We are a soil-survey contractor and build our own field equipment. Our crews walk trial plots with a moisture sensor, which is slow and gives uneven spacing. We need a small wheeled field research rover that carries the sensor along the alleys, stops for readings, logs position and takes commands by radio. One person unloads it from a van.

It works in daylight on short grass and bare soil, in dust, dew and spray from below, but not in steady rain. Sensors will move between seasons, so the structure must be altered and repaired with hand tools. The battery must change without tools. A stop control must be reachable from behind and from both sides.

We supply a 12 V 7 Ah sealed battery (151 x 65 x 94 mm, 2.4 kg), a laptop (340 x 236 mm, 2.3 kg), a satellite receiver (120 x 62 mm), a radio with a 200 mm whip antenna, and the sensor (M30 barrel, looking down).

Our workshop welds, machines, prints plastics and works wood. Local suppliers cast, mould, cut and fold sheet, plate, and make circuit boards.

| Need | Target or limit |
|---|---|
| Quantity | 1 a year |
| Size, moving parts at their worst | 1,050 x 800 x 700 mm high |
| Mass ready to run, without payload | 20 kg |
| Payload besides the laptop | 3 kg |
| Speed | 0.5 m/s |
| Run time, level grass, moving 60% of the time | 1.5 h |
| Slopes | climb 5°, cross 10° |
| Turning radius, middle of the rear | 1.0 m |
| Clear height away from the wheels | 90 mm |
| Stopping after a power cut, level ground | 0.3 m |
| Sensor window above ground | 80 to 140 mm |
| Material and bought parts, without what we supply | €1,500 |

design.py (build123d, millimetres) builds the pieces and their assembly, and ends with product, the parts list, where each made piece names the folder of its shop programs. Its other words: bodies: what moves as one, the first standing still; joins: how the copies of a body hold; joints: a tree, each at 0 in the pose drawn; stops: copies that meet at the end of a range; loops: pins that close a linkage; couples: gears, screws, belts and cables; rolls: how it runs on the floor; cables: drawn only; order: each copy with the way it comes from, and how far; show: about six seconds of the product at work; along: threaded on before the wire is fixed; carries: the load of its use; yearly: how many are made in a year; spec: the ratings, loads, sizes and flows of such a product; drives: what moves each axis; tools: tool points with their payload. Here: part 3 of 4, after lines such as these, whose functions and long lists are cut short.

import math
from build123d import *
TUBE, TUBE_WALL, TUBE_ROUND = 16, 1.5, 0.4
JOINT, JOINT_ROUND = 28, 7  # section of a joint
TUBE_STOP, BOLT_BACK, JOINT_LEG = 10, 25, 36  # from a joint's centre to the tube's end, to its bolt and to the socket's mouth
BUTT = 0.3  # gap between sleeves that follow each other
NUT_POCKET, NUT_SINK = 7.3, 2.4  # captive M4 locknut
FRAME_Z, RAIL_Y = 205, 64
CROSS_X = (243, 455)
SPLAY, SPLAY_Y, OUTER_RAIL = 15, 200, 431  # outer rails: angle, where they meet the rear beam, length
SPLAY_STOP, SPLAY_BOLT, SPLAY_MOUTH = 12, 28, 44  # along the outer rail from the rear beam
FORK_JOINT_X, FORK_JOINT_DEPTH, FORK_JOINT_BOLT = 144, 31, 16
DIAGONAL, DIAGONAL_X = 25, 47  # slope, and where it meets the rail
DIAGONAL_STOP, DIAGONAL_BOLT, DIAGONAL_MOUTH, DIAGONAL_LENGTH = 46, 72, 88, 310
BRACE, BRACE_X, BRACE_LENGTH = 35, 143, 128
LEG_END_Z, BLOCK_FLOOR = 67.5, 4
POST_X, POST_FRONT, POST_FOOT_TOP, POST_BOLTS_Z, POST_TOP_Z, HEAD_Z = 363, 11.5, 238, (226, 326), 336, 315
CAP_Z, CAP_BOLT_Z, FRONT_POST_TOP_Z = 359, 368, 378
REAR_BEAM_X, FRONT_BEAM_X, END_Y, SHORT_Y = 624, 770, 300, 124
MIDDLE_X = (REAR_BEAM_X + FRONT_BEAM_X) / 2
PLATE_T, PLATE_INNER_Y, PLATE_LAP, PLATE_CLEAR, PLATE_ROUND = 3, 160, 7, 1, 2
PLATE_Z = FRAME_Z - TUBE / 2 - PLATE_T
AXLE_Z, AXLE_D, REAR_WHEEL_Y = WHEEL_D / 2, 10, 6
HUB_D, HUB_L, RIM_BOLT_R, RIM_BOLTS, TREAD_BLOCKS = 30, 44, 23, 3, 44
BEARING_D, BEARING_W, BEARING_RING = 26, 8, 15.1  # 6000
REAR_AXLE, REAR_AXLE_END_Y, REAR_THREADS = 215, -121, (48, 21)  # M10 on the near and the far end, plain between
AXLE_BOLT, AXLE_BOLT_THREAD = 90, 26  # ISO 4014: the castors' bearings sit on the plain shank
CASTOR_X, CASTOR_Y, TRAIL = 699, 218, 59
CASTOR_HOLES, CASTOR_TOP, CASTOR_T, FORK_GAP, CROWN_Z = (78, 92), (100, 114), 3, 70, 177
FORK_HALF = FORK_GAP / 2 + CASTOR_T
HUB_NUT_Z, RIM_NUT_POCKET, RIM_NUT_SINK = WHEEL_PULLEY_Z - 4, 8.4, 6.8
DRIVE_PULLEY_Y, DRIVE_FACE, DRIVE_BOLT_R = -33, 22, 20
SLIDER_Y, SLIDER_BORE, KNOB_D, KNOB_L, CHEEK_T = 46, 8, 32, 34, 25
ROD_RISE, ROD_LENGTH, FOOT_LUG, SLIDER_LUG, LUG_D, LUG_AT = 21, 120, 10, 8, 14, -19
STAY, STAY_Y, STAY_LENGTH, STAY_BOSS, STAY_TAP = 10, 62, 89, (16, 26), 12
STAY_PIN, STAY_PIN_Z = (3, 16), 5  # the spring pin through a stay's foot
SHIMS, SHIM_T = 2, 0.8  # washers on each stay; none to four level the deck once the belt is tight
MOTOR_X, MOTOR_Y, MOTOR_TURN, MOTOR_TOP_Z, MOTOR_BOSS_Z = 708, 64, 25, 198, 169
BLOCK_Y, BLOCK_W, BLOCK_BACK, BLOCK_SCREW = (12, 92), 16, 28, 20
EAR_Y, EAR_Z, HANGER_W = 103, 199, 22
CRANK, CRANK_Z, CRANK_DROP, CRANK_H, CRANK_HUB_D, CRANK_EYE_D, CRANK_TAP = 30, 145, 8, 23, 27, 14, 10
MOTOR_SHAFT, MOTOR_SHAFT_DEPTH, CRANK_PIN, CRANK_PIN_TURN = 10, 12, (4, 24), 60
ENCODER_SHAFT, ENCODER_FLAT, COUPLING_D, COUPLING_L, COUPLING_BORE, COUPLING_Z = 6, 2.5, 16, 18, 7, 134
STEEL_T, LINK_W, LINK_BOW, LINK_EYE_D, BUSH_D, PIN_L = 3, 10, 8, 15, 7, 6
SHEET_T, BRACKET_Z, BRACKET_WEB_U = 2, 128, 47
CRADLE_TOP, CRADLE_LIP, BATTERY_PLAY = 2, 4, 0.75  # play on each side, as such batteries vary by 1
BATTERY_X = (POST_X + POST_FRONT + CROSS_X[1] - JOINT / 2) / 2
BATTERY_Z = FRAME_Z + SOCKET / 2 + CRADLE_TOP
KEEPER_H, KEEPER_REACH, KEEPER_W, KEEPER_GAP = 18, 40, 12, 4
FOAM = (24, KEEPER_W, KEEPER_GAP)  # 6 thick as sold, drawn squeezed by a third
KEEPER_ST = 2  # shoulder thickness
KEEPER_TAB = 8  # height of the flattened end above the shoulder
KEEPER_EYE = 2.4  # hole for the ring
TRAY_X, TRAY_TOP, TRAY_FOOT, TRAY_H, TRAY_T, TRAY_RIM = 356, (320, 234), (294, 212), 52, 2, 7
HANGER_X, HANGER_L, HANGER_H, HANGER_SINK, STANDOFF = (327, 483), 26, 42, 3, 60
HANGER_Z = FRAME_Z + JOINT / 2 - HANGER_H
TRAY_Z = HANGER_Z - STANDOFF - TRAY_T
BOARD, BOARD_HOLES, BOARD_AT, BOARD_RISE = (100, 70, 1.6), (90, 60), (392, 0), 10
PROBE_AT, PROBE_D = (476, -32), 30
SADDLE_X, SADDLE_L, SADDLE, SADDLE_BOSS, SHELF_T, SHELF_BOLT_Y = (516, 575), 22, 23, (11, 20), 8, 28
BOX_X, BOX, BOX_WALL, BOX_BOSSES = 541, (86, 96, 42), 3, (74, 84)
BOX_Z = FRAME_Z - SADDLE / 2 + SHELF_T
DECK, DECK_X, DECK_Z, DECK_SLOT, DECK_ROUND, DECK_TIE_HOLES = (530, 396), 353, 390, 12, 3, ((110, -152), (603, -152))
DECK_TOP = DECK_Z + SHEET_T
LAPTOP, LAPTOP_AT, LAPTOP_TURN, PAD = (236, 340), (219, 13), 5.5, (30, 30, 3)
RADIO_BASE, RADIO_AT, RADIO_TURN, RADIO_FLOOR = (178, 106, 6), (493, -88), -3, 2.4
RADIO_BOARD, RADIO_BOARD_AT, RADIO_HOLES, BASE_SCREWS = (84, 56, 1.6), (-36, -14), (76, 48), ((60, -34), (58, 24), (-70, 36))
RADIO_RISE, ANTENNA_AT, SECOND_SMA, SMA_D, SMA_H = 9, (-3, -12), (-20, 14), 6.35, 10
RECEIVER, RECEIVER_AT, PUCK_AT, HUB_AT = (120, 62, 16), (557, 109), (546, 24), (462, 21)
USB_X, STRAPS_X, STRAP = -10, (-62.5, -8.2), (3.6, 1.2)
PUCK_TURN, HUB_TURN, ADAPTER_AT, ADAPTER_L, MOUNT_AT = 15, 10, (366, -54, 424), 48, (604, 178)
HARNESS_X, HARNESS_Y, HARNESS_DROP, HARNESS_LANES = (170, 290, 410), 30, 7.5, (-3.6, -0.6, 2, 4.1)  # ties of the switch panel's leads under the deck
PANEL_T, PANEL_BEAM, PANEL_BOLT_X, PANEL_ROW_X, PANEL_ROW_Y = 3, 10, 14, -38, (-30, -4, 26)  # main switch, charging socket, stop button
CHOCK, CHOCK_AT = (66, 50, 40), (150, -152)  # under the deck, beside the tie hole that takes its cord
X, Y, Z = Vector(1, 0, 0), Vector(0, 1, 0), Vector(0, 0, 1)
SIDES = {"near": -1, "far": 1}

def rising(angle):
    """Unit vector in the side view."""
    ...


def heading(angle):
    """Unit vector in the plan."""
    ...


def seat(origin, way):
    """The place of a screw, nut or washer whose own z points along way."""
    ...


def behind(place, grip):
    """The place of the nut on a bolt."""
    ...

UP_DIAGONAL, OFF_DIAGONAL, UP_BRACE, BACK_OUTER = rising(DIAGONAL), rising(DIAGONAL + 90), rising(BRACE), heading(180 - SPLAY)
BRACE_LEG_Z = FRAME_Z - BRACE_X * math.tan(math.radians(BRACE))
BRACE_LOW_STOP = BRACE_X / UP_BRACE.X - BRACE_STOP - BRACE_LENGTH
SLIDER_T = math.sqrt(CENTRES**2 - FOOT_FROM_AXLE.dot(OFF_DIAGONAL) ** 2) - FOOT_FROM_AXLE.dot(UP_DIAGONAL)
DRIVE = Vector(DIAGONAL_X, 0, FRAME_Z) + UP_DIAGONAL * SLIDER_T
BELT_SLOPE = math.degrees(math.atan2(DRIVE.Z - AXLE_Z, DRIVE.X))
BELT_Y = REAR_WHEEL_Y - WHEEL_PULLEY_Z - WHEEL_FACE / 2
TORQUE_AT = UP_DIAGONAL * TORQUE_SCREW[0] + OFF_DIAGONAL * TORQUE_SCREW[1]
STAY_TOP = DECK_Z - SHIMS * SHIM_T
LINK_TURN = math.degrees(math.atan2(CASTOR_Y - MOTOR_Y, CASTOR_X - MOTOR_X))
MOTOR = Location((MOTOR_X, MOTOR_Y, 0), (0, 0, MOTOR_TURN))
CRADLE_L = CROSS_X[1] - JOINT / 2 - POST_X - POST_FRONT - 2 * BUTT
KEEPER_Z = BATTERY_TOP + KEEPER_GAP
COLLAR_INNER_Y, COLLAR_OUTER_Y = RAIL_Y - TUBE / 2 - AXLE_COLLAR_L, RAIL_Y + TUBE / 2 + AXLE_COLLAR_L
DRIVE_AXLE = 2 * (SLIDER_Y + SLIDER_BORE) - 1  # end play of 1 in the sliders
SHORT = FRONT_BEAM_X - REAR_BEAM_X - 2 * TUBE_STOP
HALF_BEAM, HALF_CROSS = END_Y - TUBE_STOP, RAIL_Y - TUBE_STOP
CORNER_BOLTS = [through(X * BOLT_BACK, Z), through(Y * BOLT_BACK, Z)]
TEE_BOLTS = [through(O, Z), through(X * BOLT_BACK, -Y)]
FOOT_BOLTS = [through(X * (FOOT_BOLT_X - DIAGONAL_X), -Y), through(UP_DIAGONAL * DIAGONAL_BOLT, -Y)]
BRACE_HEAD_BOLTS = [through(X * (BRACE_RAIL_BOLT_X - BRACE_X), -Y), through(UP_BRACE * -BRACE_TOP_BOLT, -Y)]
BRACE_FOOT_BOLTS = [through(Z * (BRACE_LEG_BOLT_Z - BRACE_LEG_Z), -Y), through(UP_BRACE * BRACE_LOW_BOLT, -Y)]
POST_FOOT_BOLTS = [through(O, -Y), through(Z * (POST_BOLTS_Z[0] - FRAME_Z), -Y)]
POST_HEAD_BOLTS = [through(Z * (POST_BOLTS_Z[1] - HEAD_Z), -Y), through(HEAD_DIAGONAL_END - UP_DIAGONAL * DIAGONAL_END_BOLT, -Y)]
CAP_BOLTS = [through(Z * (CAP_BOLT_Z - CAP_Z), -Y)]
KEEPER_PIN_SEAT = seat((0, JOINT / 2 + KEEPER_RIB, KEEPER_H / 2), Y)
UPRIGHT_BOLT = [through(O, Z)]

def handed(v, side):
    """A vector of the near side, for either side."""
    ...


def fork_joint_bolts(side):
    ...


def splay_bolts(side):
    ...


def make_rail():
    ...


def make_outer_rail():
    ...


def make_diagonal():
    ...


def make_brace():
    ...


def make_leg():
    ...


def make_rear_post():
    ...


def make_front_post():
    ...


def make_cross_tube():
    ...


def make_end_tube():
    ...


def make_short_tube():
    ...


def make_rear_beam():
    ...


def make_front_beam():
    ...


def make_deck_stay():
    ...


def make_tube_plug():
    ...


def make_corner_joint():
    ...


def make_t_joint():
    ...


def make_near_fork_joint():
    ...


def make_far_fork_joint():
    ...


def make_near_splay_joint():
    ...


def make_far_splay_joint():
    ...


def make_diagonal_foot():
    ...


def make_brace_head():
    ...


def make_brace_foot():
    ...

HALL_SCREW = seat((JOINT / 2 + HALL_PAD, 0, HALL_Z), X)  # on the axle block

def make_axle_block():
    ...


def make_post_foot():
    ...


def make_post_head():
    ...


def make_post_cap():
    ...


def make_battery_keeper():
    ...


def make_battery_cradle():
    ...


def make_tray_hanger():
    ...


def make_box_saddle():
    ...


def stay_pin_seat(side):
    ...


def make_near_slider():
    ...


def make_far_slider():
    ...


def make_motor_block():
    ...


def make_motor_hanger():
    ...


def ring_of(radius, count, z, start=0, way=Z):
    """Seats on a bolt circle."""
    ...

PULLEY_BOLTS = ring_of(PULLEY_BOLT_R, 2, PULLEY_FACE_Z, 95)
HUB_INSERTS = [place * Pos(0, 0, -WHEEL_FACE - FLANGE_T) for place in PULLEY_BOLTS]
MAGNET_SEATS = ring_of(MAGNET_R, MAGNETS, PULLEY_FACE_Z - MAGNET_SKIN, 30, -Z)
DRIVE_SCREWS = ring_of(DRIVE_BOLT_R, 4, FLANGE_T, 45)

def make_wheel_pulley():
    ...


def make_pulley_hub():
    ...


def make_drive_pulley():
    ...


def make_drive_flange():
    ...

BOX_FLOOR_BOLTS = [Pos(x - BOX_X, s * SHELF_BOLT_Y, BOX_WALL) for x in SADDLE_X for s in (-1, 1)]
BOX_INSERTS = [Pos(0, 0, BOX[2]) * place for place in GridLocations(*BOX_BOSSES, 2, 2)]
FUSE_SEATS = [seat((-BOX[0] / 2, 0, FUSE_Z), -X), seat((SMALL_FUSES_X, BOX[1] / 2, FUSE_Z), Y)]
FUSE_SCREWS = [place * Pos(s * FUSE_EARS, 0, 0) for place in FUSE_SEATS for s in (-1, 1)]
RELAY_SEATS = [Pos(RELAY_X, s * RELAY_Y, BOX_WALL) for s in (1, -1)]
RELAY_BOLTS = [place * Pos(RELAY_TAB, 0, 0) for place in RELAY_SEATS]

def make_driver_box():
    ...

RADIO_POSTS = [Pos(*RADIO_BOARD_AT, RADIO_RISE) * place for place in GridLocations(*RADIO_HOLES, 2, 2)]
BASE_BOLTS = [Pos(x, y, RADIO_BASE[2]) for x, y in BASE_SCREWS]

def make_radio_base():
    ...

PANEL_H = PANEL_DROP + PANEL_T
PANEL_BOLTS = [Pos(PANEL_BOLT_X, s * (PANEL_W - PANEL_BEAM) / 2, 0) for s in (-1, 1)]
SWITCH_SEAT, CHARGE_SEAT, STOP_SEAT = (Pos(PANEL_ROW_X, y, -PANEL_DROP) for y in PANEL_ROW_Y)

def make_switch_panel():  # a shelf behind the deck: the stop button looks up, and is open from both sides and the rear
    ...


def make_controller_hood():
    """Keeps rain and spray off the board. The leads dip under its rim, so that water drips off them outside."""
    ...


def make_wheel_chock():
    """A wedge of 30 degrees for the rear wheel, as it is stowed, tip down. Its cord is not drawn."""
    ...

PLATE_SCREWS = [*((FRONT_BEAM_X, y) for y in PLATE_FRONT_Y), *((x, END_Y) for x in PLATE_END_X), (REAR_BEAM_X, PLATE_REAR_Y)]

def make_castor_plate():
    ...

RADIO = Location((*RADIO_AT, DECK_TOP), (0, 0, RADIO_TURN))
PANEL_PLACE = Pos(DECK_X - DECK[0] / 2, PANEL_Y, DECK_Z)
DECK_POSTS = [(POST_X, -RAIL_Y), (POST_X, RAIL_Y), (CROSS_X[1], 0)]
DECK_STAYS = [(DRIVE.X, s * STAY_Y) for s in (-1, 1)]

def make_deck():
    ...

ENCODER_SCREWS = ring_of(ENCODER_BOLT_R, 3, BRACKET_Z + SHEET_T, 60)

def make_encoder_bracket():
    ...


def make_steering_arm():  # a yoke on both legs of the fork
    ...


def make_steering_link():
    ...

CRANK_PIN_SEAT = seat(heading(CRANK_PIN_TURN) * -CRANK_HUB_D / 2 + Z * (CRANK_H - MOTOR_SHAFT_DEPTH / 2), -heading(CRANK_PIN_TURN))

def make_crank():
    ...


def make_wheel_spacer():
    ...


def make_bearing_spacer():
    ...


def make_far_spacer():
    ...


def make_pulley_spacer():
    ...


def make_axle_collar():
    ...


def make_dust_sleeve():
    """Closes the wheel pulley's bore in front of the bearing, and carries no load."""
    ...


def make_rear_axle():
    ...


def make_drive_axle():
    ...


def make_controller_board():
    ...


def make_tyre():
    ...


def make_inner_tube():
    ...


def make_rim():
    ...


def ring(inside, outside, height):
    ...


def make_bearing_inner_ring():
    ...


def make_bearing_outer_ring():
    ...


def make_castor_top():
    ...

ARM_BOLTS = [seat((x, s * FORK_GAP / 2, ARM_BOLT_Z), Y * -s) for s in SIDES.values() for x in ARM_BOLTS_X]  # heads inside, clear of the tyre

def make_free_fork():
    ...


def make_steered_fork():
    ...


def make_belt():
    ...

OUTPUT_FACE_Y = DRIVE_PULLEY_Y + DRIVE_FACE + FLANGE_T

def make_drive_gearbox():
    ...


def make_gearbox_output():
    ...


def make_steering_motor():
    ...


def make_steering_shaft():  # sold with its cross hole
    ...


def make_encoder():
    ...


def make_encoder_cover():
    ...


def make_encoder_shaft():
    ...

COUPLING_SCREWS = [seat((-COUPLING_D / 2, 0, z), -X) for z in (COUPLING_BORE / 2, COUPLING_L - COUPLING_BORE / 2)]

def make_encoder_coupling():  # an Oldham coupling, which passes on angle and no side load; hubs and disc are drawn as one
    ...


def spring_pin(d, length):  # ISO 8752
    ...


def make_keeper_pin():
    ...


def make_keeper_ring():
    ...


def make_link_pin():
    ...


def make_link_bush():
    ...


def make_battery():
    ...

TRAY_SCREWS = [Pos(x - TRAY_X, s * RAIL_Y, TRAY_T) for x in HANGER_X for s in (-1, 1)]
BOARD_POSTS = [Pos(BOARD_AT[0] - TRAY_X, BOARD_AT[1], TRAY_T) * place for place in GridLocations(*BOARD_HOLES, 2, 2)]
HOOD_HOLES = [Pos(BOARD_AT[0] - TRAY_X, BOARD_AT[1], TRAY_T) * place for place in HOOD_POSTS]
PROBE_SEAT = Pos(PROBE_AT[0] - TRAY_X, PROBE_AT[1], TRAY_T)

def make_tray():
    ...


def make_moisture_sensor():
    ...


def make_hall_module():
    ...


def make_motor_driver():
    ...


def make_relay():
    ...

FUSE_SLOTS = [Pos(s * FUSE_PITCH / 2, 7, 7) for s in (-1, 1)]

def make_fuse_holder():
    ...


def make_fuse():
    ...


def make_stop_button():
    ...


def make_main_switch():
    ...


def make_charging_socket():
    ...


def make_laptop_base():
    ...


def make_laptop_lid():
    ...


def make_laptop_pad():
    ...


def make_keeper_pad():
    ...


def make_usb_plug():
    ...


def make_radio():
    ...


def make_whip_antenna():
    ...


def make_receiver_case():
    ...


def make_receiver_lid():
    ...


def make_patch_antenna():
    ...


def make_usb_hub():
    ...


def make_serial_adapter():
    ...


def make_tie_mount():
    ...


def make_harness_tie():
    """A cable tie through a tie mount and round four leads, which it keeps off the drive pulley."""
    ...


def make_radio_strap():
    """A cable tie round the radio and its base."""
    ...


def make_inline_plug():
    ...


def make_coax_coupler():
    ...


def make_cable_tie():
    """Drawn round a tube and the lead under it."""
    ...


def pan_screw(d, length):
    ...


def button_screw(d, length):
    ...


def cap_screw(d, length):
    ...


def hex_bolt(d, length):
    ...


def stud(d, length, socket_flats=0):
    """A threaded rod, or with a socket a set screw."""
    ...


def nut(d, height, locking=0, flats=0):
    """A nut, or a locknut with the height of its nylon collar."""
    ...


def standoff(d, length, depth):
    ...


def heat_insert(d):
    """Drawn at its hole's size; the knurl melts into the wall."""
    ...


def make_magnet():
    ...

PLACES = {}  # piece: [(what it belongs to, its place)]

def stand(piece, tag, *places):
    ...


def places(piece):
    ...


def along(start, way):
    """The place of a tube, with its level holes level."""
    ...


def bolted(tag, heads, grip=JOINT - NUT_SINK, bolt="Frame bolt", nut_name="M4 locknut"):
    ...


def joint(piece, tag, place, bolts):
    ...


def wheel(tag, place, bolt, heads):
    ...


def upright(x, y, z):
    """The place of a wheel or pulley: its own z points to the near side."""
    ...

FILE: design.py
for name, s in SIDES.items():
    rail, title = Vector(0, s * RAIL_Y, FRAME_Z), name.title()
    foot = rail + X * DIAGONAL_X
    brace_foot, splay = Vector(0, rail.Y, BRACE_LEG_Z), Vector(REAR_BEAM_X, s * SPLAY_Y, FRAME_Z)
    stand("Rail", name, along(rail + X * TUBE_STOP, X))
    stand("Outer rail", name, along(splay + handed(BACK_OUTER, s) * SPLAY_STOP, handed(BACK_OUTER, s)))
    stand("Diagonal", name, along(foot + UP_DIAGONAL * DIAGONAL_STOP, UP_DIAGONAL))
    stand("Brace", name, along(brace_foot + UP_BRACE * BRACE_LOW_STOP, UP_BRACE))
    stand("Leg", name, along((0, rail.Y, LEG_END_Z), Z))
    stand("Rear post", name, along(rail + X * POST_X + Z * TUBE_STOP, Z))
    stand("Deck stay", name, Pos(DRIVE.X, s * STAY_Y, STAY_TOP - STAY_LENGTH))
    stand("Stay pin", name, Pos(DRIVE) * stay_pin_seat(s) * Pos(0, 0, -1))
    for k in range(SHIMS):
        stand("M4 washer", f"shim {k + 1}", Pos(DRIVE.X, s * STAY_Y, STAY_TOP + k * SHIM_T))
    stand("Axle block", name, Pos(0, rail.Y, AXLE_Z))
    stand("Battery cradle", name, Location(rail + X * (POST_X + POST_FRONT + BUTT + CRADLE_L / 2), (0, 0, 90 + 90 * s)))
    joint("Corner joint", f"{name} leg corner", Location(Plane(rail, -Z, -Y)), CORNER_BOLTS)
    joint("Diagonal foot", f"{name} diagonal foot", Pos(foot), FOOT_BOLTS)
    joint("Brace head", f"{name} brace head", Pos(rail + X * BRACE_X), BRACE_HEAD_BOLTS)
    joint("Brace foot", f"{name} brace foot", Pos(brace_foot), BRACE_FOOT_BOLTS)
    joint(f"{title} fork joint", f"{name} fork joint", Pos(rail + X * FORK_JOINT_X), fork_joint_bolts(s))
    joint(f"{title} splay joint", f"{name} splay joint", Pos(splay), splay_bolts(s))
    joint("Post foot", f"{name} post foot", Pos(rail + X * POST_X), POST_FOOT_BOLTS)
    joint("Post head", f"{name} post head", Pos(POST_X, rail.Y, HEAD_Z), POST_HEAD_BOLTS)
    stand(f"{title} slider", name, Pos(DRIVE))
    joint("T joint", f"{name} rail tee", Location(rail + X * REAR_BEAM_X, (0, 0, 180)), TEE_BOLTS)
    stand("M4 insert", f"{name} post head", Pos(POST_X, rail.Y, DECK_Z))
    for which, cross_x, hanger_x, saddle_x in zip(("rear", "front"), CROSS_X, HANGER_X, SADDLE_X):
        joint("T joint", f"{name} {which} tee", Location(rail + X * cross_x, (0, 0, -90 * s)), TEE_BOLTS)
        stand("Tray hanger", f"{name} {which}", Pos(rail + X * hanger_x))
        stand("Hanger bolt", "hangers", Pos(rail + X * hanger_x - Z * HANGER_SINK) * UPRIGHT_BOLT[0])
        stand("Tray standoff", "hangers", behind(Pos(hanger_x, rail.Y, HANGER_Z), 0))
        stand("Box saddle", f"{name} {which}", Location(rail + X * saddle_x, (0, 0, 90 + 90 * s)))
        stand("M4 insert", f"{name} {which} saddle", Pos(rail + X * saddle_x + Z * SADDLE_BOSS[1]))
        stand("Saddle set screw", name, Pos(rail + X * saddle_x + Z * (TUBE / 2 + 10)))
    rod_line, lug_at = foot + OFF_DIAGONAL * ROD_RISE, SLIDER_T + LUG_AT
    stand("Tension rod", name, seat(rod_line + UP_DIAGONAL * (DIAGONAL_MOUTH - FOOT_LUG - 9), -UP_DIAGONAL))
    for k, (t, way) in enumerate(((DIAGONAL_MOUTH - FOOT_LUG, -1), (DIAGONAL_MOUTH, 1), (lug_at, -1), (lug_at + SLIDER_LUG, 1))):
        washer = seat(rod_line + UP_DIAGONAL * t, UP_DIAGONAL * way)
        stand("M6 washer", f"{name} rod {k + 1}", washer)
        stand("M6 nut", f"{name} rod {k + 1}", washer * Pos(0, 0, 1.6))
    stand("Axle collar", name, *[seat((0, rail.Y + face * TUBE / 2, AXLE_Z), Y * face) for face in (-1, 1)])
    stand("M10 washer", name, seat((0, s * COLLAR_OUTER_Y, AXLE_Z), Y * s))
    stand("M10 locknut", f"{name} rear", seat((0, s * (COLLAR_OUTER_Y + 2), AXLE_Z), Y * s))

    # This side's end of the front frame, with its castor
    for piece in ("End tube", "Tube plug"):
        stand(piece, name, along((REAR_BEAM_X + TUBE_STOP, s * END_Y, FRAME_Z), X))
    stand("Tube plug", f"{name} beams", *[along((x, s * HALF_BEAM, FRAME_Z), Y * -s) for x in (REAR_BEAM_X, FRONT_BEAM_X)])
    for which, x, turn in (("rear", REAR_BEAM_X, {-1: 0, 1: 270}), ("front", FRONT_BEAM_X, {-1: 90, 1: 180})):
        corner = Location((x, s * END_Y, FRAME_Z), (0, 0, turn[s]))
        joint("Corner joint", f"{name} {which} corner", corner, CORNER_BOLTS[:: -1 if turn[s] % 180 else 1])
    castor = Pos(CASTOR_X, s * CASTOR_Y, 0)
    stand("Castor plate", name, castor * Location((0, 0, PLATE_Z + PLATE_T / 2), (90 - 90 * s, 0, 0)))
    bolted(f"{name} plate", [Pos(x, s * y, FRAME_Z + TUBE / 2) for x, y in PLATE_SCREWS], TUBE + PLATE_T, "Plate bolt")
    stand("Castor top", name, castor)
    stand("Steered fork" if s > 0 else "Free fork", name, castor)
    heads = [behind(castor * Pos(0, 0, PLATE_Z) * hole, CASTOR_T) for hole in GridLocations(*CASTOR_HOLES, 2, 2)]
    bolted(name, heads, CASTOR_T + PLATE_T + 1.6, "Castor bolt", "M8 locknut")
    stand("M8 washer", name, *[behind(head, CASTOR_T + PLATE_T) for head in heads])
    hub = upright(CASTOR_X - TRAIL, s * CASTOR_Y, AXLE_Z)
    wheel(f"{name} wheel", hub, "Rim bolt", Z)
    stand("Wheel spacer", f"{name} 1", hub * Pos(0, 0, HUB_L / 2))
    stand("Wheel spacer", f"{name} 2", behind(hub, HUB_L / 2))
    bolted(f"{name} axle", [behind(hub, FORK_HALF)], 2 * FORK_HALF, "Axle bolt", "M10 locknut")

# Between the sides
for which, x in zip(("rear", "front"), CROSS_X):
    stand("Cross tube", which, along((x, -HALF_CROSS, FRAME_Z), Y))
stand("Rear beam", "", along((REAR_BEAM_X, -HALF_BEAM, FRAME_Z), Y))
stand("Front beam", "", along((FRONT_BEAM_X, -HALF_BEAM, FRAME_Z), Y))
stand("Short tube", "", along((REAR_BEAM_X + TUBE_STOP, SHORT_Y, FRAME_Z), X))
joint("T joint", "short rear tee", Pos(REAR_BEAM_X, SHORT_Y, FRAME_Z), TEE_BOLTS)
joint("T joint", "short front tee", Location((FRONT_BEAM_X, SHORT_Y, FRAME_Z), (0, 0, 180)), TEE_BOLTS)
joint("T joint", "post tee", Location(Plane((CROSS_X[1], 0, FRAME_Z), Z, -X)), TEE_BOLTS)
stand("Front post", "", along((CROSS_X[1], 0, FRAME_Z + TUBE_STOP), Z))
joint("Post cap", "cap", Pos(CROSS_X[1], 0, CAP_Z), CAP_BOLTS)
stand("M4 insert", "cap", Pos(CROSS_X[1], 0, DECK_Z))
stand("Battery keeper", "", Pos(CROSS_X[1], 0, KEEPER_Z))
KEEPER_PIN, PIN_EYE = Pos(CROSS_X[1], 0, KEEPER_Z) * KEEPER_PIN_SEAT, Pos(0, 0, KEEPER_ST + KEEPER_TAB - KEEPER_EYE / 2 - 1.5)
stand("Keeper pin", "", KEEPER_PIN)
stand("Keeper pin ring", "", KEEPER_PIN * PIN_EYE * Rot(90, 0, 0) * PIN_EYE.inverse())  # it hangs down
stand("Keeper pad", "", Pos(CROSS_X[1] - KEEPER_REACH + FOAM[0] / 2, 0, KEEPER_Z - FOAM[2]))
stand("Battery", "", Pos(BATTERY_X, 0, BATTERY_Z))

# Rear wheel and its drive
REAR_HUB, DRIVE_HUB = upright(0, REAR_WHEEL_Y, AXLE_Z), upright(DRIVE.X, DRIVE_PULLEY_Y, DRIVE.Z)
wheel("rear wheel", REAR_HUB, "Hub bolt", -Z)
stand("Pulley hub", "rear wheel", REAR_HUB)
for place in ring_of(RIM_BOLT_R, RIM_BOLTS, HUB_NUT_Z):  # the hub has nuts of its own, so it comes off with the tyre inflated
    stand("M5 washer", "hub", REAR_HUB * place)
    stand("M5 locknut", "hub", REAR_HUB * place * Pos(0, 0, 1))
stand("Wheel pulley", "rear wheel", REAR_HUB)
stand("Magnet", "rear wheel", *[REAR_HUB * place for place in MAGNET_SEATS])
stand("M6 washer", "rear wheel", *[REAR_HUB * place for place in PULLEY_BOLTS])
stand("Pulley bolt", "rear wheel", *[REAR_HUB * place * Pos(0, 0, 1.6) for place in PULLEY_BOLTS])
stand("M6 insert", "rear wheel", *[REAR_HUB * place for place in HUB_INSERTS])
stand("Rear axle", "", seat((0, REAR_AXLE_END_Y, AXLE_Z), -Y))
stand("Pulley spacer", "", seat((0, -COLLAR_INNER_Y, AXLE_Z), Y))
stand("Dust sleeve", "", seat((0, 0.5 - COLLAR_INNER_Y, AXLE_Z), Y))
stand("Far spacer", "", behind(REAR_HUB, HUB_L / 2))
HALL = Pos(0, -RAIL_Y, AXLE_Z) * HALL_SCREW
stand("Hall module", "", HALL)
stand("Tapping screw", "hall", HALL * Pos(0, 0, 1.6))
stand("Drive gearbox", "", Pos(DRIVE))
stand("Gearbox output", "drive", upright(DRIVE.X, OUTPUT_FACE_Y, DRIVE.Z))
stand("Drive pulley", "drive", DRIVE_HUB)
stand("Drive flange", "drive", DRIVE_HUB)
stand("Tapping screw", "drive", *[DRIVE_HUB * place for place in DRIVE_SCREWS])
for piece in ("Bearing inner ring", "Bearing outer ring"):
    stand(piece, "drive", DRIVE_HUB * Pos(0, 0, -BEARING_W))
stand("Wheel spacer", "drive", DRIVE_HUB)
stand("Drive axle", "", upright(DRIVE.X, DRIVE_AXLE / 2, DRIVE.Z))
stand("Torque screw", "", seat(DRIVE + TORQUE_AT + Y * (SLIDER_Y + JOINT), Y))
stand("Belt", "", upright(0, BELT_Y, AXLE_Z) * Rot(0, 0, BELT_SLOPE))

# Steering
STEER, FAR_CASTOR = Pos(MOTOR_X, MOTOR_Y, 0), Pos(CASTOR_X, CASTOR_Y, 0)
for k, y in enumerate(BLOCK_Y):
    stand("Motor block", str(k + 1), Pos(FRONT_BEAM_X, y, FRAME_Z))
    stand("Motor screw", "steering", Pos(FRONT_BEAM_X - BLOCK_SCREW, y, FRAME_Z + JOINT / 2))
bolted("bracket", [Pos(FRONT_BEAM_X, y, FRAME_Z + JOINT / 2) for y in BLOCK_Y], JOINT + SHEET_T, "Bracket bolt")
joint("Motor hanger", "motor hanger", Pos(MIDDLE_X, SHORT_Y, FRAME_Z), UPRIGHT_BOLT)
stand("Ear screw", "", Pos(MIDDLE_X, EAR_Y, FRAME_Z + JOINT / 2))
for piece in ("Steering motor", "Encoder bracket", "Encoder", "Encoder cover"):
    stand(piece, "", MOTOR)
stand("Steering shaft", "", STEER)
stand("Encoder shaft", "", STEER)
stand("M3 screw", "encoder", *[MOTOR * place for place in ENCODER_SCREWS])
stand("Crank", "", STEER * Pos(0, 0, CRANK_Z))
stand("Crank pin", "", STEER * Pos(0, 0, CRANK_Z) * CRANK_PIN_SEAT * Pos(0, 0, (CRANK_PIN[1] - CRANK_HUB_D) / 2))
stand("Encoder coupling", "", STEER * Pos(0, 0, COUPLING_Z))
for tag, place in zip(("encoder", "crank"), COUPLING_SCREWS):
    stand("Encoder set screw", tag, STEER * Pos(0, 0, COUPLING_Z) * place * Pos(0, 0, ENCODER_FLAT + 5 - COUPLING_D / 2))
stand("Steering arm", "", FAR_CASTOR)
bolted("arm", [FAR_CASTOR * place for place in ARM_BOLTS], STEEL_T + CASTOR_T, "Arm bolt", "M5 locknut")
for tag, pivot in (("crank", STEER), ("arm", FAR_CASTOR)):
    stand("Link pin", tag, pivot * seat((CRANK, 0, CRANK_Z), -Z))
    stand("Link bush", "", pivot * seat((CRANK, 0, CRANK_Z - PIN_L + 1), -Z))
stand("M4 locknut", "arm", FAR_CASTOR * Pos(CRANK, 0, CRANK_Z + STEEL_T))
stand("Steering link", "", STEER * Location((CRANK, 0, CRANK_Z - PIN_L + 1), (0, 0, LINK_TURN)))

# Driver box and tray
BOX_PLACE, TRAY = Pos(BOX_X, 0, BOX_Z), Pos(TRAY_X, 0, TRAY_Z)
FUSE, SMALL_FUSES = (BOX_PLACE * place for place in FUSE_SEATS)
MAIN_RELAY, BRAKE_RELAY = (BOX_PLACE * place for place in RELAY_SEATS)
BOARD_Z = TRAY_Z + TRAY_T + BOARD_RISE
stand("Driver box", "", BOX_PLACE)
bolted("box", [BOX_PLACE * place for place in BOX_FLOOR_BOLTS], BOX_WALL + SHELF_T - NUT_SINK, "Box bolt")
stand("M3 insert", "", *[BOX_PLACE * place for place in BOX_INSERTS])
stand("Motor driver", "", BOX_PLACE * Pos(0, 0, BOX[2]))
stand("M3 screw", "driver", *[BOX_PLACE * place * Pos(0, 0, 1.6) for place in BOX_INSERTS])
stand("Relay", "", MAIN_RELAY, BRAKE_RELAY)
bolted("relay", [BOX_PLACE * place * Pos(0, 0, 2) for place in RELAY_BOLTS], BOX_WALL + 2, "Relay bolt")
stand("Fuse holder", "", FUSE)
stand("Fuse", "", FUSE * FUSE_SLOTS[0])
stand("Drive breaker", "", FUSE * FUSE_SLOTS[1])
stand("Small fuse holder", "", SMALL_FUSES)
stand("Charging fuse", "", SMALL_FUSES * FUSE_SLOTS[0])
stand("Control fuse", "", SMALL_FUSES * FUSE_SLOTS[1])
bolted("fuse", [BOX_PLACE * place * Pos(0, 0, 3) for place in FUSE_SCREWS], BOX_WALL + 3, "M3 bolt", "M3 locknut")
stand("Tray", "", TRAY)
stand("M4 screw", "tray", *[behind(TRAY * place, TRAY_T) for place in TRAY_SCREWS])
stand("Board standoff", "", *[TRAY * place for place in BOARD_POSTS])
stand("M3 screw", "under tray", *[behind(TRAY * place, TRAY_T) for place in BOARD_POSTS])
stand("Controller board", "", Pos(*BOARD_AT, BOARD_Z))
stand("M3 screw", "board", *[TRAY * place * Pos(0, 0, BOARD_RISE + BOARD[2]) for place in BOARD_POSTS])
stand("Controller hood", "", Pos(*BOARD_AT, TRAY_Z + TRAY_T))
stand("Tapping screw", "hood", *[behind(TRAY * place, TRAY_T) for place in HOOD_HOLES])
stand("Moisture sensor", "", TRAY * PROBE_SEAT * Pos(0, 0, -TRAY_T))
stand("Sensor nut", "", TRAY * PROBE_SEAT)

# Deck
LAPTOP_PLACE = Location((*LAPTOP_AT, DECK_TOP + PAD[2]), (0, 0, LAPTOP_TURN))
RADIO_BOARD_PLACE = RADIO * Pos(*RADIO_BOARD_AT, RADIO_RISE)
RECEIVER_PLACE, PUCK, HUB = Pos(*RECEIVER_AT, DECK_TOP), Location((*PUCK_AT, DECK_TOP), (0, 0, PUCK_TURN)), Location((*HUB_AT, DECK_TOP), (0, 0, HUB_TURN))
USB = LAPTOP_PLACE * seat((USB_X, -LAPTOP[1] / 2, 12), -Y)
stand("Deck", "", Pos(0, 0, DECK_Z))
stand("Deck screw", "", *[Pos(x, y, DECK_TOP) for x, y in DECK_POSTS])
stand("Stay screw", "", *[Pos(x, y, DECK_TOP) for x, y in DECK_STAYS])
stand("Switch panel", "", PANEL_PLACE)
bolted("panel", [PANEL_PLACE * place * Pos(0, 0, SHEET_T) for place in PANEL_BOLTS], SHEET_T + PANEL_H, "Panel bolt")
stand("Stop button", "", PANEL_PLACE * STOP_SEAT)
stand("Stop button nut", "", behind(PANEL_PLACE * STOP_SEAT, PANEL_T))
stand("Main switch", "", PANEL_PLACE * SWITCH_SEAT * Pos(0, 0, -PANEL_T))
stand("Main switch nut", "", PANEL_PLACE * SWITCH_SEAT)
stand("Charging socket", "", PANEL_PLACE * CHARGE_SEAT)
stand("Charging socket nut", "", behind(PANEL_PLACE * CHARGE_SEAT, PANEL_T))
stand("Laptop pad", "", *[LAPTOP_PLACE * Pos(10, 0, -PAD[2]) * place for place in GridLocations(136, 230, 2, 2)])
stand("Laptop base", "", LAPTOP_PLACE)
stand("Laptop lid", "", LAPTOP_PLACE)
stand("USB plug", "", USB)
stand("Radio base", "", RADIO)
bolted("radio base", [RADIO * place for place in BASE_BOLTS], RADIO_BASE[2] + SHEET_T, "M3 bolt", "M3 locknut")
stand("Radio", "", RADIO_BOARD_PLACE)
stand("Tapping screw", "radio", *[RADIO * place * Pos(0, 0, RADIO_BOARD[2]) for place in RADIO_POSTS])
stand("Radio strap", "", *[RADIO * Pos(x, 0, 0) for x in STRAPS_X])
stand("Whip antenna", "", RADIO_BOARD_PLACE * Pos(*ANTENNA_AT, RADIO_BOARD[2] + 3))
stand("Receiver case", "", RECEIVER_PLACE)
stand("Receiver lid", "", RECEIVER_PLACE * Pos(0, 0, RECEIVER[2] - 2))
stand("Patch antenna", "", PUCK)
stand("USB hub", "", HUB)
stand("Chock pad", "", Pos(*CHOCK_AT, DECK_Z - PAD[2]))
stand("Wheel chock", "", Pos(CHOCK_AT[0] - CHOCK[2] / 2, CHOCK_AT[1], DECK_Z - PAD[2]))

# Cable ties and what hangs on the leads
TIES_BACK, TIES_FRONT_Y = (112, 245, 385), (-98, -8)  # along the near outer rail from the rear beam, and on the front beam
TIE_UP = 295  # up the far diagonal: it keeps the motor's leads off the drive pulley
NEAR_OUTER = Vector(REAR_BEAM_X, -SPLAY_Y, FRAME_Z)
MOTOR_TIE = along(Vector(DIAGONAL_X, RAIL_Y, FRAME_Z) + UP_DIAGONAL * TIE_UP, UP_DIAGONAL)
stand("Cable tie", "Outer rail-1", *[along(NEAR_OUTER + BACK_OUTER * t, -BACK_OUTER) for t in TIES_BACK])
stand("Cable tie", "Front beam-1", *[along((FRONT_BEAM_X, y, FRAME_Z), -Y) for y in TIES_FRONT_Y])
stand("Cable tie", "Rear beam-1", *[along((REAR_BEAM_X, y, FRAME_Z), -Y) for y in (-150, 28, 95)])
stand("Cable tie", "Diagonal-2", MOTOR_TIE)
PLUG_WAY, COUPLER_WAY = rising(20), heading(88)
PLUG, COUPLER = seat((562, -218, 211), PLUG_WAY), seat((608, 169, FRAME_Z + JOINT / 2 + 4.5), COUPLER_WAY)
stand("Inline plug", "", PLUG)
stand("Coax coupler", "", COUPLER)
ADAPTER = seat(ADAPTER_AT, Y)  # it lies on the coiled leads, and only its own two hold it
stand("Serial adapter", "", ADAPTER)
stand("Tie mount", "top", Pos(*MOUNT_AT, DECK_TOP))
for piece in ("Tie mount", "Harness tie"):
    stand(piece, "harness", *[Location(Plane((x, HARNESS_Y, DECK_Z), Y, -Z)) for x in HARNESS_X])


def copies(name, piece):
    return [place * piece for place in places(name)]


if __name__ == "__main__":
    assembly = Compound(children=[
        *copies("Rail", make_rail()),  # Rail
        *copies("Outer rail", make_outer_rail()),  # Outer rail
        *copies("Diagonal", make_diagonal()),  # Diagonal
        *copies("Brace", make_brace()),  # Brace
        *copies("Leg", make_leg()),  # Leg
        *copies("Rear post", make_rear_post()),  # Rear post
        *copies("Front post", make_front_post()),  # Front post
        *copies("Cross tube", make_cross_tube()),  # Cross tube
        *copies("End tube", make_end_tube()),  # End tube
        *copies("Short tube", make_short_tube()),  # Short tube
        *copies("Rear beam", make_rear_beam()),  # Rear beam
        *copies("Front beam", make_front_beam()),  # Front beam
        *copies("Deck stay", make_deck_stay()),  # Deck stay
        *copies("Tube plug", make_tube_plug()),  # Tube plug
        *copies("Corner joint", make_corner_joint()),  # Corner joint
        *copies("T joint", make_t_joint()),  # T joint
        *copies("Near fork joint", make_near_fork_joint()),  # Near fork joint
        *copies("Far fork joint", make_far_fork_joint()),  # Far fork joint
        *copies("Near splay joint", make_near_splay_joint()),  # Near splay joint
        *copies("Far splay joint", make_far_splay_joint()),  # Far splay joint
        *copies("Diagonal foot", make_diagonal_foot()),  # Diagonal foot
        *copies("Brace head", make_brace_head()),  # Brace head
        *copies("Brace foot", make_brace_foot()),  # Brace foot
        *copies("Axle block", make_axle_block()),  # Axle block
        *copies("Post foot", make_post_foot()),  # Post foot
        *copies("Post head", make_post_head()),  # Post head
        *copies("Post cap", make_post_cap()),  # Post cap
        *copies("Battery keeper", make_battery_keeper()),  # Battery keeper
        *copies("Battery cradle", make_battery_cradle()),  # Battery cradle
        *copies("Tray hanger", make_tray_hanger()),  # Tray hanger
        *copies("Box saddle", make_box_saddle()),  # Box saddle
        *copies("Near slider", make_near_slider()),  # Near slider
        *copies("Far slider", make_far_slider()),  # Far slider
        *copies("Motor block", make_motor_block()),  # Motor block
        *copies("Motor hanger", make_motor_hanger()),  # Motor hanger
        *copies("Wheel pulley", make_wheel_pulley()),  # Wheel pulley
        *copies("Pulley hub", make_pulley_hub()),  # Pulley hub
        *copies("Drive pulley", make_drive_pulley()),  # Drive pulley
        *copies("Drive flange", make_drive_flange()),  # Drive flange
        *copies("Driver box", make_driver_box()),  # Driver box
        *copies("Radio base", make_radio_base()),  # Radio base
        *copies("Switch panel", make_switch_panel()),  # Switch panel
        *copies("Controller hood", make_controller_hood()),  # Controller hood
        *copies("Wheel chock", make_wheel_chock()),  # Wheel chock
        *copies("Castor plate", make_castor_plate()),  # Castor plate
        *copies("Deck", make_deck()),  # Deck
        *copies("Encoder bracket", make_encoder_bracket()),  # Encoder bracket
        *copies("Steering arm", make_steering_arm()),  # Steering arm
        *copies("Steering link", make_steering_link()),  # Steering link
        *copies("Crank", make_crank()),  # Crank
        *copies("Wheel spacer", make_wheel_spacer()),  # Wheel spacer
        *copies("Bearing spacer", make_bearing_spacer()),  # Bearing spacer
        *copies("Far spacer", make_far_spacer()),  # Far spacer
        *copies("Pulley spacer", make_pulley_spacer()),  # Pulley spacer
        *copies("Axle collar", make_axle_collar()),  # Axle collar
        *copies("Dust sleeve", make_dust_sleeve()),  # Dust sleeve
        *copies("Rear axle", make_rear_axle()),  # Rear axle
        *copies("Drive axle", make_drive_axle()),  # Drive axle
        *copies("Controller board", make_controller_board()),  # Controller board
        *copies("Tyre", make_tyre()),  # Tyre
        *copies("Inner tube", make_inner_tube()),  # Inner tube
        *copies("Rim", make_rim()),  # Rim
        *copies("Bearing inner ring", make_bearing_inner_ring()),  # Bearing inner ring
        *copies("Bearing outer ring", make_bearing_outer_ring()),  # Bearing outer ring
        *copies("Castor top", make_castor_top()),  # Castor top
        *copies("Free fork", make_free_fork()),  # Free fork
        *copies("Steered fork", make_steered_fork()),  # Steered fork
        *copies("Belt", make_belt()),  # Belt
        *copies("Drive gearbox", make_drive_gearbox()),  # Drive gearbox
        *copies("Gearbox output", make_gearbox_output()),  # Gearbox output
        *copies("Steering motor", make_steering_motor()),  # Steering motor
        *copies("Steering shaft", make_steering_shaft()),  # Steering shaft
        *copies("Encoder", make_encoder()),  # Encoder
        *copies("Encoder shaft", make_encoder_shaft()),  # Encoder shaft
        *copies("Encoder cover", make_encoder_cover()),  # Encoder cover
        *copies("Encoder coupling", make_encoder_coupling()),  # Encoder coupling
        *copies("Link pin", make_link_pin()),  # Link pin
        *copies("Link bush", make_link_bush()),  # Link bush
        *copies("Battery", make_battery()),  # Battery
        *copies("Tray", make_tray()),  # Tray
        *copies("Moisture sensor", make_moisture_sensor()),  # Moisture sensor
        *copies("Hall module", make_hall_module()),  # Hall module
        *copies("Motor driver", make_motor_driver()),  # Motor driver
        *copies("Relay", make_relay()),  # Relay
        *copies("Fuse holder", make_fuse_holder()),  # Fuse holder
        *copies("Fuse", make_fuse()),  # Fuse
        *copies("Drive breaker", make_fuse()),  # Drive breaker
        *copies("Small fuse holder", make_fuse_holder()),  # Small fuse holder
        *copies("Charging fuse", make_fuse()),  # Charging fuse
        *copies("Control fuse", make_fuse()),  # Control fuse
        *copies("Stop button", make_stop_button()),  # Stop button
        *copies("Main switch", make_main_switch()),  # Main switch
        *copies("Charging socket", make_charging_socket()),  # Charging socket
        *copies("Laptop base", make_laptop_base()),  # Laptop base
        *copies("Laptop lid", make_laptop_lid()),  # Laptop lid
        *copies("Laptop pad", make_laptop_pad()),  # Laptop pad
        *copies("Chock pad", make_laptop_pad()),  # Chock pad
        *copies("Keeper pad", make_keeper_pad()),  # Keeper pad
        *copies("Keeper pin", make_keeper_pin()),  # Keeper pin
        *copies("Keeper pin ring", make_keeper_ring()),  # Keeper pin ring
        *copies("USB plug", make_usb_plug()),  # USB plug
        *copies("Radio", make_radio()),  # Radio
        *copies("Whip antenna", make_whip_antenna()),  # Whip antenna
        *copies("Receiver case", make_receiver_case()),  # Receiver case
        *copies("Receiver lid", make_receiver_lid()),  # Receiver lid
        *copies("Patch antenna", make_patch_antenna()),  # Patch antenna
        *copies("USB hub", make_usb_hub()),  # USB hub
        *copies("Serial adapter", make_serial_adapter()),  # Serial adapter
        *copies("Tie mount", make_tie_mount()),  # Tie mount
        *copies("Inline plug", make_inline_plug()),  # Inline plug
        *copies("Coax coupler", make_coax_coupler()),  # Coax coupler
        *copies("Cable tie", make_cable_tie()),  # Cable tie
        *copies("Harness tie", make_harness_tie()),  # Harness tie
        *copies("Radio strap", make_radio_strap()),  # Radio strap
        *copies("Magnet", make_magnet()),  # Magnet
        *copies("Frame bolt", pan_screw(4, 35)),  # Frame bolt
        *copies("Plate bolt", pan_screw(4, 25)),  # Plate bolt
        *copies("Bracket bolt", pan_screw(4, 40)),  # Bracket bolt
        *copies("Hanger bolt", cap_screw(4, 45)),  # Hanger bolt
        *copies("Box bolt", pan_screw(4, 16)),  # Box bolt
        *copies("Relay bolt", pan_screw(4, 12)),  # Relay bolt
        *copies("M4 screw", pan_screw(4, 10)),  # M4 screw
        *copies("M3 screw", pan_screw(3, 6)),  # M3 screw
        *copies("M3 bolt", pan_screw(3, 12)),  # M3 bolt
        *copies("Tapping screw", pan_screw(2.9, 9.5)),  # Tapping screw
        *copies("Torque screw", pan_screw(4.8, 38)),  # Torque screw
        *copies("Deck screw", button_screw(4, 10)),  # Deck screw
        *copies("Stay screw", button_screw(4, 12)),  # Stay screw
        *copies("Panel bolt", button_screw(4, 30)),  # Panel bolt
        *copies("Motor screw", button_screw(5, 40)),  # Motor screw
        *copies("Ear screw", button_screw(5, 30)),  # Ear screw
        *copies("Arm bolt", button_screw(5, 16)),  # Arm bolt
        *copies("Rim bolt", cap_screw(5, 12)),  # Rim bolt
        *copies("Hub bolt", hex_bolt(5, 35)),  # Hub bolt
        *copies("Pulley bolt", hex_bolt(6, 25)),  # Pulley bolt
        *copies("Castor bolt", hex_bolt(8, 35)),  # Castor bolt
        *copies("Axle bolt", hex_bolt(AXLE_D, AXLE_BOLT)),  # Axle bolt
        *copies("Tension rod", stud(6, ROD_LENGTH)),  # Tension rod
        *copies("Saddle set screw", stud(4, 10, 2)),  # Saddle set screw
        *copies("Encoder set screw", stud(3, 5, 1.5)),  # Encoder set screw
        *copies("Crank pin", spring_pin(*CRANK_PIN)),  # Crank pin
        *copies("Stay pin", spring_pin(*STAY_PIN)),  # Stay pin
        *copies("M3 locknut", nut(3, 2.4, 1.6)),  # M3 locknut
        *copies("M4 locknut", nut(4, 3.2, 1.8)),  # M4 locknut
        *copies("M5 locknut", nut(5, 4.7, 1.5)),  # M5 locknut
        *copies("M10 locknut", nut(10, 8.4, 3)),  # M10 locknut
        *copies("M6 nut", nut(6, 5.2)),  # M6 nut
        *copies("M8 locknut", nut(8, 6.8, 2.4)),  # M8 locknut
        *copies("Sensor nut", nut(PROBE_D, 5, flats=36)),  # Sensor nut
        *copies("Stop button nut", nut(16, 4, flats=19)),  # Stop button nut
        *copies("Main switch nut", nut(12, 2.5, flats=14)),  # Main switch nut
        *copies("Charging socket nut", nut(12, 4.3, flats=14)),  # Charging socket nut
        *copies("Tray standoff", standoff(4, STANDOFF, 10)),  # Tray standoff
        *copies("Board standoff", standoff(3, BOARD_RISE, BOARD_RISE / 2)),  # Board standoff
        *copies("M4 washer", ring(4.3, 9, SHIM_T)),  # M4 washer
        *copies("M5 washer", ring(5.3, 10, 1)),  # M5 washer
        *copies("M6 washer", ring(6.4, 12, 1.6)),  # M6 washer
        *copies("M8 washer", ring(8.4, 16, 1.6)),  # M8 washer
        *copies("M10 washer", ring(10.5, 20, 2)),  # M10 washer
        *copies("M3 insert", heat_insert(3)),  # M3 insert
        *copies("M4 insert", heat_insert(4)),  # M4 insert
        *copies("M6 insert", heat_insert(6)),  # M6 insert
    ])


# ---------------------------------------------------------------- the product


def named(piece, *tags):
    """The copies of a piece that belong to those tags; all of them if none is given."""
    return [f"{piece}-{k + 1}" for k, (tag, _) in enumerate(PLACES[piece]) if not tags or tag in tags]


def tagged(*tags, but=()):
    return [copy for piece in PLACES if piece not in but for copy in named(piece, *tags)]


def put(names, way=None, travel=60):
    return {"put": names, **({"from": list(way), "travel": travel} if way is not None else {})}


def drive_in(piece, *tags, travel=60):
    """Steps that put screws, nuts or inserts in along their own axes."""
    ways = {}
    for k, (tag, place) in enumerate(PLACES[piece]):
        if not tags or tag in tags:
            ways.setdefault(tuple(round(v, 5) for v in Plane(place).z_dir), []).append(f"{piece}-{k + 1}")
    return [put(names, way, travel) for way, names in ways.items()]


def bolt_up(*tags, bolt="Frame bolt", nut_name="M4 locknut", travel=10):
    return [*drive_in(bolt, *tags, travel=45), *drive_in(nut_name, *tags, travel=travel)]


def group(name, *steps):
    return {"group": name, "steps": list(steps)}


def wheel_steps(tag):
    first, second = ([*named("Bearing inner ring", f"{tag} bearing {k}"), *named("Bearing outer ring", f"{tag} bearing {k}")] for k in (1, 2))
    return [put([*named("Rim", tag), *named("Tyre", tag), *named("Inner tube", tag)]), put(first, -Y), put(named("Bearing spacer", tag), Y), put(second, Y)]


def on_rod(name, k, way, travel=60):
    return [put(named(piece, f"{name} rod {k}"), way, travel) for piece in ("M6 washer", "M6 nut")]


def side_steps(name, s):
    """One side of the main frame: its two triangles are built first, and the rail is pushed through their sleeves."""
    title, out = name.title(), Y * s
    return [
        group(f"{name} slider", put(named(f"{title} slider")), *on_rod(name, 4, OFF_DIAGONAL), put(named("Tension rod", name), -UP_DIAGONAL),
              *on_rod(name, 3, -UP_DIAGONAL, ROD_LENGTH), *on_rod(name, 2, -UP_DIAGONAL)[::-1]),
        group(f"{name} truss", put(named("Diagonal foot", f"{name} diagonal foot")), put(named("Diagonal", name), UP_DIAGONAL), *bolt_up(f"{name} diagonal foot 2"),
              put([f"@{name} slider"], UP_DIAGONAL, 290), *on_rod(name, 1, -UP_DIAGONAL, 11),
              put(named("Post head", f"{name} post head"), UP_DIAGONAL), *drive_in("M4 insert", f"{name} post head"), put(named("Rear post", name), -Z),
              put(named("Post foot", f"{name} post foot"), -Z), *bolt_up(f"{name} post head 1", f"{name} post head 2", f"{name} post foot 2")),
        group(f"{name} brace", put(named("Brace head", f"{name} brace head")), put(named("Brace", name), -UP_BRACE),
            put(named("Brace foot", f"{name} brace foot"), -UP_BRACE),
              *bolt_up(f"{name} brace head 2", f"{name} brace foot 2")),
        group(f"{name} side", put([f"@{name} truss"]), put([f"@{name} brace"], out), put(named(f"{title} fork joint"), out),
            put(named("T joint", f"{name} rear tee"), -out),
              put(named("Tray hanger", f"{name} rear"), -out), put(named("Rail", name), -X, 620),
              *bolt_up(f"{name} diagonal foot 1", f"{name} brace head 1", f"{name} post foot 1", f"{name} rear tee 1"),
              put(named("Battery cradle", name), X, 260), put(named("T joint", f"{name} front tee"), X, 200), put(named("Deck stay", name), Z),
              *drive_in("Stay pin", name, travel=20),
              put(named("Corner joint", f"{name} leg corner"), -X), put(named("Leg", name), -Z, 110), put(named("Axle block", name), -Z),
              *drive_in("Axle collar", name, travel=10),
              *bolt_up(f"{name} front tee 1", f"{name} leg corner 1", f"{name} leg corner 2", f"{name} brace foot 1")),
    ]


def rail_end_steps(name, s):
    """What slides onto a rail's front end, and the outer rail beside it."""
    ahead = -handed(BACK_OUTER, s)
    return [
        put(named("Tray hanger", f"{name} front"), X, 170), put(named("Box saddle", f"{name} rear"), X, 130), put(named("Box saddle", f"{name} front"), X, 70),
        *drive_in("M4 insert", f"{name} rear saddle", f"{name} front saddle"), *drive_in("Saddle set screw", name),
        put(named("T joint", f"{name} rail tee"), X), *bolt_up(f"{name} rail tee 2"),
        put(named("Outer rail", name), ahead), put(named(f"{name.title()} splay joint"), ahead), *bolt_up(f"{name} fork joint 1", f"{name} splay joint 3"),
    ]


def plug_beam(which):
    return [put([named("Tube plug", f"{name} beams")[which]], Y * s, SHORT + 5) for name, s in SIDES.items()]


def end_steps(name, s):
    """One end of the front frame, with its plate and castor."""
    return [
        group(f"{name} end", put(named("End tube", name)), put(named("Tube plug", name), -X, SHORT + 5), put(named("Corner joint", f"{name} rear corner"), -X),
            put(named("Corner joint", f"{name} front corner"), X),
              *bolt_up(f"{name} rear corner 1", f"{name} front corner 1")),
        put([f"@{name} end"], Y * s), *bolt_up(f"{name} rear corner 2", f"{name} front corner 2"),
        put(named("Castor plate", name), -Z), *bolt_up(f"{name} plate", bolt="Plate bolt"),
        put([*named("Castor top", name), *named("Steered fork" if s > 0 else "Free fork")], -Z), *drive_in("Castor bolt", name, travel=40),
        *drive_in("M8 washer", name), *drive_in("M8 locknut", name),
        *([put(named("Steering arm"), X, 90), *drive_in("Arm bolt", travel=20), *drive_in("M5 locknut", "arm", travel=15)] if s > 0 else []),
        group(f"{name} wheel", *wheel_steps(f"{name} wheel"), *bolt_up(f"{name} wheel", bolt="Rim bolt", nut_name="M5 locknut", travel=30)),
        put([f"@{name} wheel"], -Z, 100), put(named("Wheel spacer", f"{name} 1", f"{name} 2"), -X, 100),
        *drive_in("Axle bolt", f"{name} axle", travel=95), *drive_in("M10 locknut", f"{name} axle", travel=20),
    ]


ORDER = [
    *side_steps("near", -1), put(["@near side"]),
    put(named("Cross tube"), Y), *bolt_up("near rear tee 2", "near front tee 2"),
    group("front post", put(named("T joint", "post tee")), put(named("Front post"), Z), *bolt_up("post tee 2")),
    put(["@front post"], Y, 90), *bolt_up("post tee 1"),
    *side_steps("far", 1), put(["@far side"], Y, 80), *bolt_up("far rear tee 2", "far front tee 2"),
    # Drive unit and rear wheel go into the closed frame, and come out again for a new belt.
    group("rear wheel", *wheel_steps("rear wheel"), *bolt_up("rear wheel", bolt="Hub bolt", nut_name="M5 locknut", travel=40),
          group("hub", put(named("Pulley hub")), *drive_in("M6 insert")), put(["@hub"], -Y), *drive_in("M5 washer"), *drive_in("M5 locknut", "hub"),
          group("wheel pulley", put(named("Wheel pulley")), *drive_in("Magnet")), put(["@wheel pulley"], -Y), *drive_in("M6 washer", "rear wheel"),
          *drive_in("Pulley bolt"), group("spacer", put(named("Pulley spacer")), put(named("Dust sleeve"), -Y)), put(["@spacer"], -Y)),
    group("drive", put([*named("Drive gearbox"), *named("Gearbox output")]), put(named("Drive pulley"), -Y), put(named("Drive axle"), -Y, 100),
          put([*named("Bearing inner ring", "drive"), *named("Bearing outer ring", "drive")], -Y), put(named("Drive flange"), -Y), *drive_in("Tapping screw", "drive"),
          put(named("Wheel spacer", "drive"), -Y)),
    put(["@drive"], Z, 180), *drive_in("Torque screw"),
    put(["@rear wheel"], -Z, 110), put(named("Far spacer"), -X, 100), put(named("Rear axle"), -Y, REAR_AXLE),
    *drive_in("M10 washer"), *drive_in("M10 locknut", "near rear", "far rear"),
    {"put": named("Belt"), "in_place": "wound"},
    *drive_in("Hall module", travel=10), *drive_in("Tapping screw", "hall", travel=12),
    *rail_end_steps("near", -1), *rail_end_steps("far", 1),
    put(named("T joint", "short rear tee"), X), put(named("Rear beam"), -Y, 600), *plug_beam(0),
    *bolt_up("short rear tee 1", *(f"{name} {part}" for name in SIDES for part in ("rail tee 1", "splay joint 1", "splay joint 2"))),
    put(named("Short tube"), X), *bolt_up("short rear tee 2"), put(named("Motor hanger"), X, 90), *bolt_up("motor hanger 1"),
    group("front beam", put(named("Front beam")), *plug_beam(1), put(named("T joint", "short front tee"), Y, 200), *bolt_up("short front tee 1")),
    put(["@front beam"], X), *bolt_up("short front tee 2"), put(named("Motor block", "2"), -Y, 400), put(named("Motor block", "1"), -Y, 320),
    *end_steps("near", -1), *end_steps("far", 1),
    group("link", put(named("Steering link")), *drive_in("Link bush")),
    group("steering", put([*named("Steering motor"), *named("Steering shaft")]), put(named("Crank"), -Z), put(named("Crank pin"), heading(CRANK_PIN_TURN), 60),
        put(["@link"], -Z), *drive_in("Link pin", "crank")),
    put(["@steering"], -Z, 80), *drive_in("Motor screw", "steering"), *drive_in("Ear screw"), *drive_in("Link pin", "arm", travel=20),
    *drive_in("M4 locknut", "arm", travel=8),
    group("encoder", put(named("Encoder bracket")), put([*named("Encoder"), *named("Encoder cover"), *named("Encoder shaft")], -Z),
        *drive_in("M3 screw", "encoder", travel=20), put(named("Encoder coupling"), Z), *drive_in("Encoder set screw", "encoder", travel=20)),
    put(["@encoder"], -Z, 80), *bolt_up("bracket", bolt="Bracket bolt"), *drive_in("Encoder set screw", "crank", travel=80),
    group("driver box", put(named("Driver box")), *drive_in("M3 insert"), put(named("Relay"), Z), *bolt_up("relay", bolt="Relay bolt"),
          put([*named("Fuse holder"), *named("Fuse"), *named("Drive breaker")], -X),
          put([*named("Small fuse holder"), *named("Control fuse"), *named("Charging fuse")], Y), *bolt_up("fuse", bolt="M3 bolt", nut_name="M3 locknut")),
    put(["@driver box"], Z), *bolt_up("box", bolt="Box bolt"), put(named("Motor driver"), Z), *drive_in("M3 screw", "driver"),
    *drive_in("Hanger bolt", travel=90), *drive_in("Tray standoff", travel=20),
    group("tray", put(named("Tray")), *drive_in("M3 screw", "under tray"), *drive_in("Board standoff"), put(named("Controller board"), Z),
        *drive_in("M3 screw", "board"), put(named("Controller hood"), Z), *drive_in("Tapping screw", "hood"),
          put(named("Moisture sensor"), -Z), *drive_in("Sensor nut")),
    put(["@tray"], -Z), *drive_in("M4 screw", "tray", travel=20),
    {"put": named("Battery"), "path": [[0, 0, CRADLE_LIP + 0.5], [0, 200, 0]]},
    group("keeper", put(named("Battery keeper")), put(named("Keeper pad"), -Z)),
    put(["@keeper"], Z, 90), put([*named("Keeper pin"), *named("Keeper pin ring")], Y, 40), put(named("Post cap"), Z), *drive_in("M4 insert", "cap"), *bolt_up("cap 1"),
    group("panel", put(named("Switch panel")), *drive_in("Stop button"), *drive_in("Stop button nut", travel=35), put(named("Main switch"), -Z, 40),
        *drive_in("Main switch nut"), *drive_in("Charging socket"), *drive_in("Charging socket nut", travel=20)),
    group("deck", put(named("Deck")), put(["@panel"], -Z), *bolt_up("panel", bolt="Panel bolt"), put(named("Radio base"), Z),
        *bolt_up("radio base", bolt="M3 bolt", nut_name="M3 locknut"), put(named("Tie mount", "harness"), -Z)),
    *[put(named("M4 washer", f"shim {k + 1}"), Z) for k in range(SHIMS)],
    put(["@deck"], Z), *drive_in("Deck screw"), *drive_in("Stay screw"), put(named("Radio"), Z), *drive_in("Tapping screw", "radio"), *drive_in("Whip antenna"),
    put(named("Laptop pad"), Z), put([*named("Laptop base"), *named("Laptop lid")], Z), *drive_in("USB plug"),
    put([*named("Receiver case"), *named("Receiver lid")], Z), put([*named("Patch antenna"), *named("USB hub"), *named("Tie mount", "top"), *named("Serial adapter")], Z),
    put(named("Chock pad"), -Z), put(named("Wheel chock"), -Z),
    put(named("Inline plug"), -Y), put(named("Coax coupler"), Z), {"put": [*named("Cable tie"), *named("Harness tie"), *named("Radio strap")], "in_place": "tied"},
]


def made(piece, material, finish, **more):
    return {piece: {"folder": piece.lower().replace(" ", "_"), "material": material, "finish": finish, **more}}


def thread(male, d, pitch, start, end):
    return {"male": male, "d": d, "pitch": pitch, "from": list(start), "to": list(end)}


def tapped(seats, d, pitch, depth):
    return [thread(False, d, pitch, place.position, (place * Pos(0, 0, -depth)).position) for place in seats]


def unit(name, material, finish, grams, threads=None, **more):
    return {"bought": name, "material": material, "finish": finish, "grams": grams, **({"threads": threads} if threads else {}), **more}


CREAM, RED = "#e9e2c8 plastic", "#c8242c plastic"
PRINTED = {
    CREAM: ("Corner joint", "T joint", "Near fork joint", "Far fork joint", "Near splay joint", "Far splay joint", "Diagonal foot", "Brace head", "Brace foot",
        "Axle block", "Post foot", "Post cap",
            "Battery keeper", "Battery cradle", "Tray hanger", "Box saddle", "Near slider", "Far slider", "Motor block", "Motor hanger", "Driver box",
            "Switch panel", "Tube plug"),
    RED: ("Wheel pulley", "Pulley hub", "Drive pulley", "Drive flange", "Wheel chock"),
    "black plastic": ("Post head", "Radio base"),
    "#9aa8bd plastic": ("Controller hood",),
}
# Screws that end in a tapped hole or an insert get a thread locker that suits plastics; the tension rods' nuts lock each other.
STANDARD = {
    "Frame bolt": "ISO7045 M4x35", "Plate bolt": "ISO7045 M4x25", "Bracket bolt": "ISO7045 M4x40", "Hanger bolt": "ISO4762 M4x45", "Box bolt": "ISO7045 M4x16",
    "Relay bolt": "ISO7045 M4x12", "M4 screw": "ISO7045 M4x10",
    "M3 screw": "ISO7045 M3x6", "M3 bolt": "ISO7045 M3x12", "Tapping screw": "TAPPING 2.9x9.5", "Deck screw": "ISO7380 M4x10", "Panel bolt": "ISO7380 M4x30",
    "Motor screw": "ISO7380 M5x40", "Stay screw": "ISO7380 M4x12", "Torque screw": "TAPPING 4.8x38",
    "Ear screw": "ISO7380 M5x30", "Arm bolt": "ISO7380 M5x16", "Rim bolt": "ISO4762 M5x12", "Hub bolt": "ISO4017 M5x35", "Pulley bolt": "ISO4017 M6x25",
    "Castor bolt": "ISO4017 M8x35",
    "Tension rod": f"ROD M6x{ROD_LENGTH}", "Saddle set screw": "ISO4026 M4x10",
    "Encoder set screw": "ISO4026 M3x5",
    "M3 locknut": "ISO10511 M3", "M4 locknut": "ISO10511 M4", "M5 locknut": "ISO7040 M5", "M10 locknut": "ISO7040 M10",
    "M6 nut": "ISO4032 M6",
    "M8 locknut": "ISO7040 M8", "M5 washer": "ISO7089 M5", "M6 washer": "ISO7089 M6", "M8 washer": "ISO7089 M8", "M10 washer": "ISO7089 M10",
    "M4 washer": "ISO7089 M4", "M3 insert": "INSERT M3x6",
    "Magnet": "MAGNET 6x3",
}
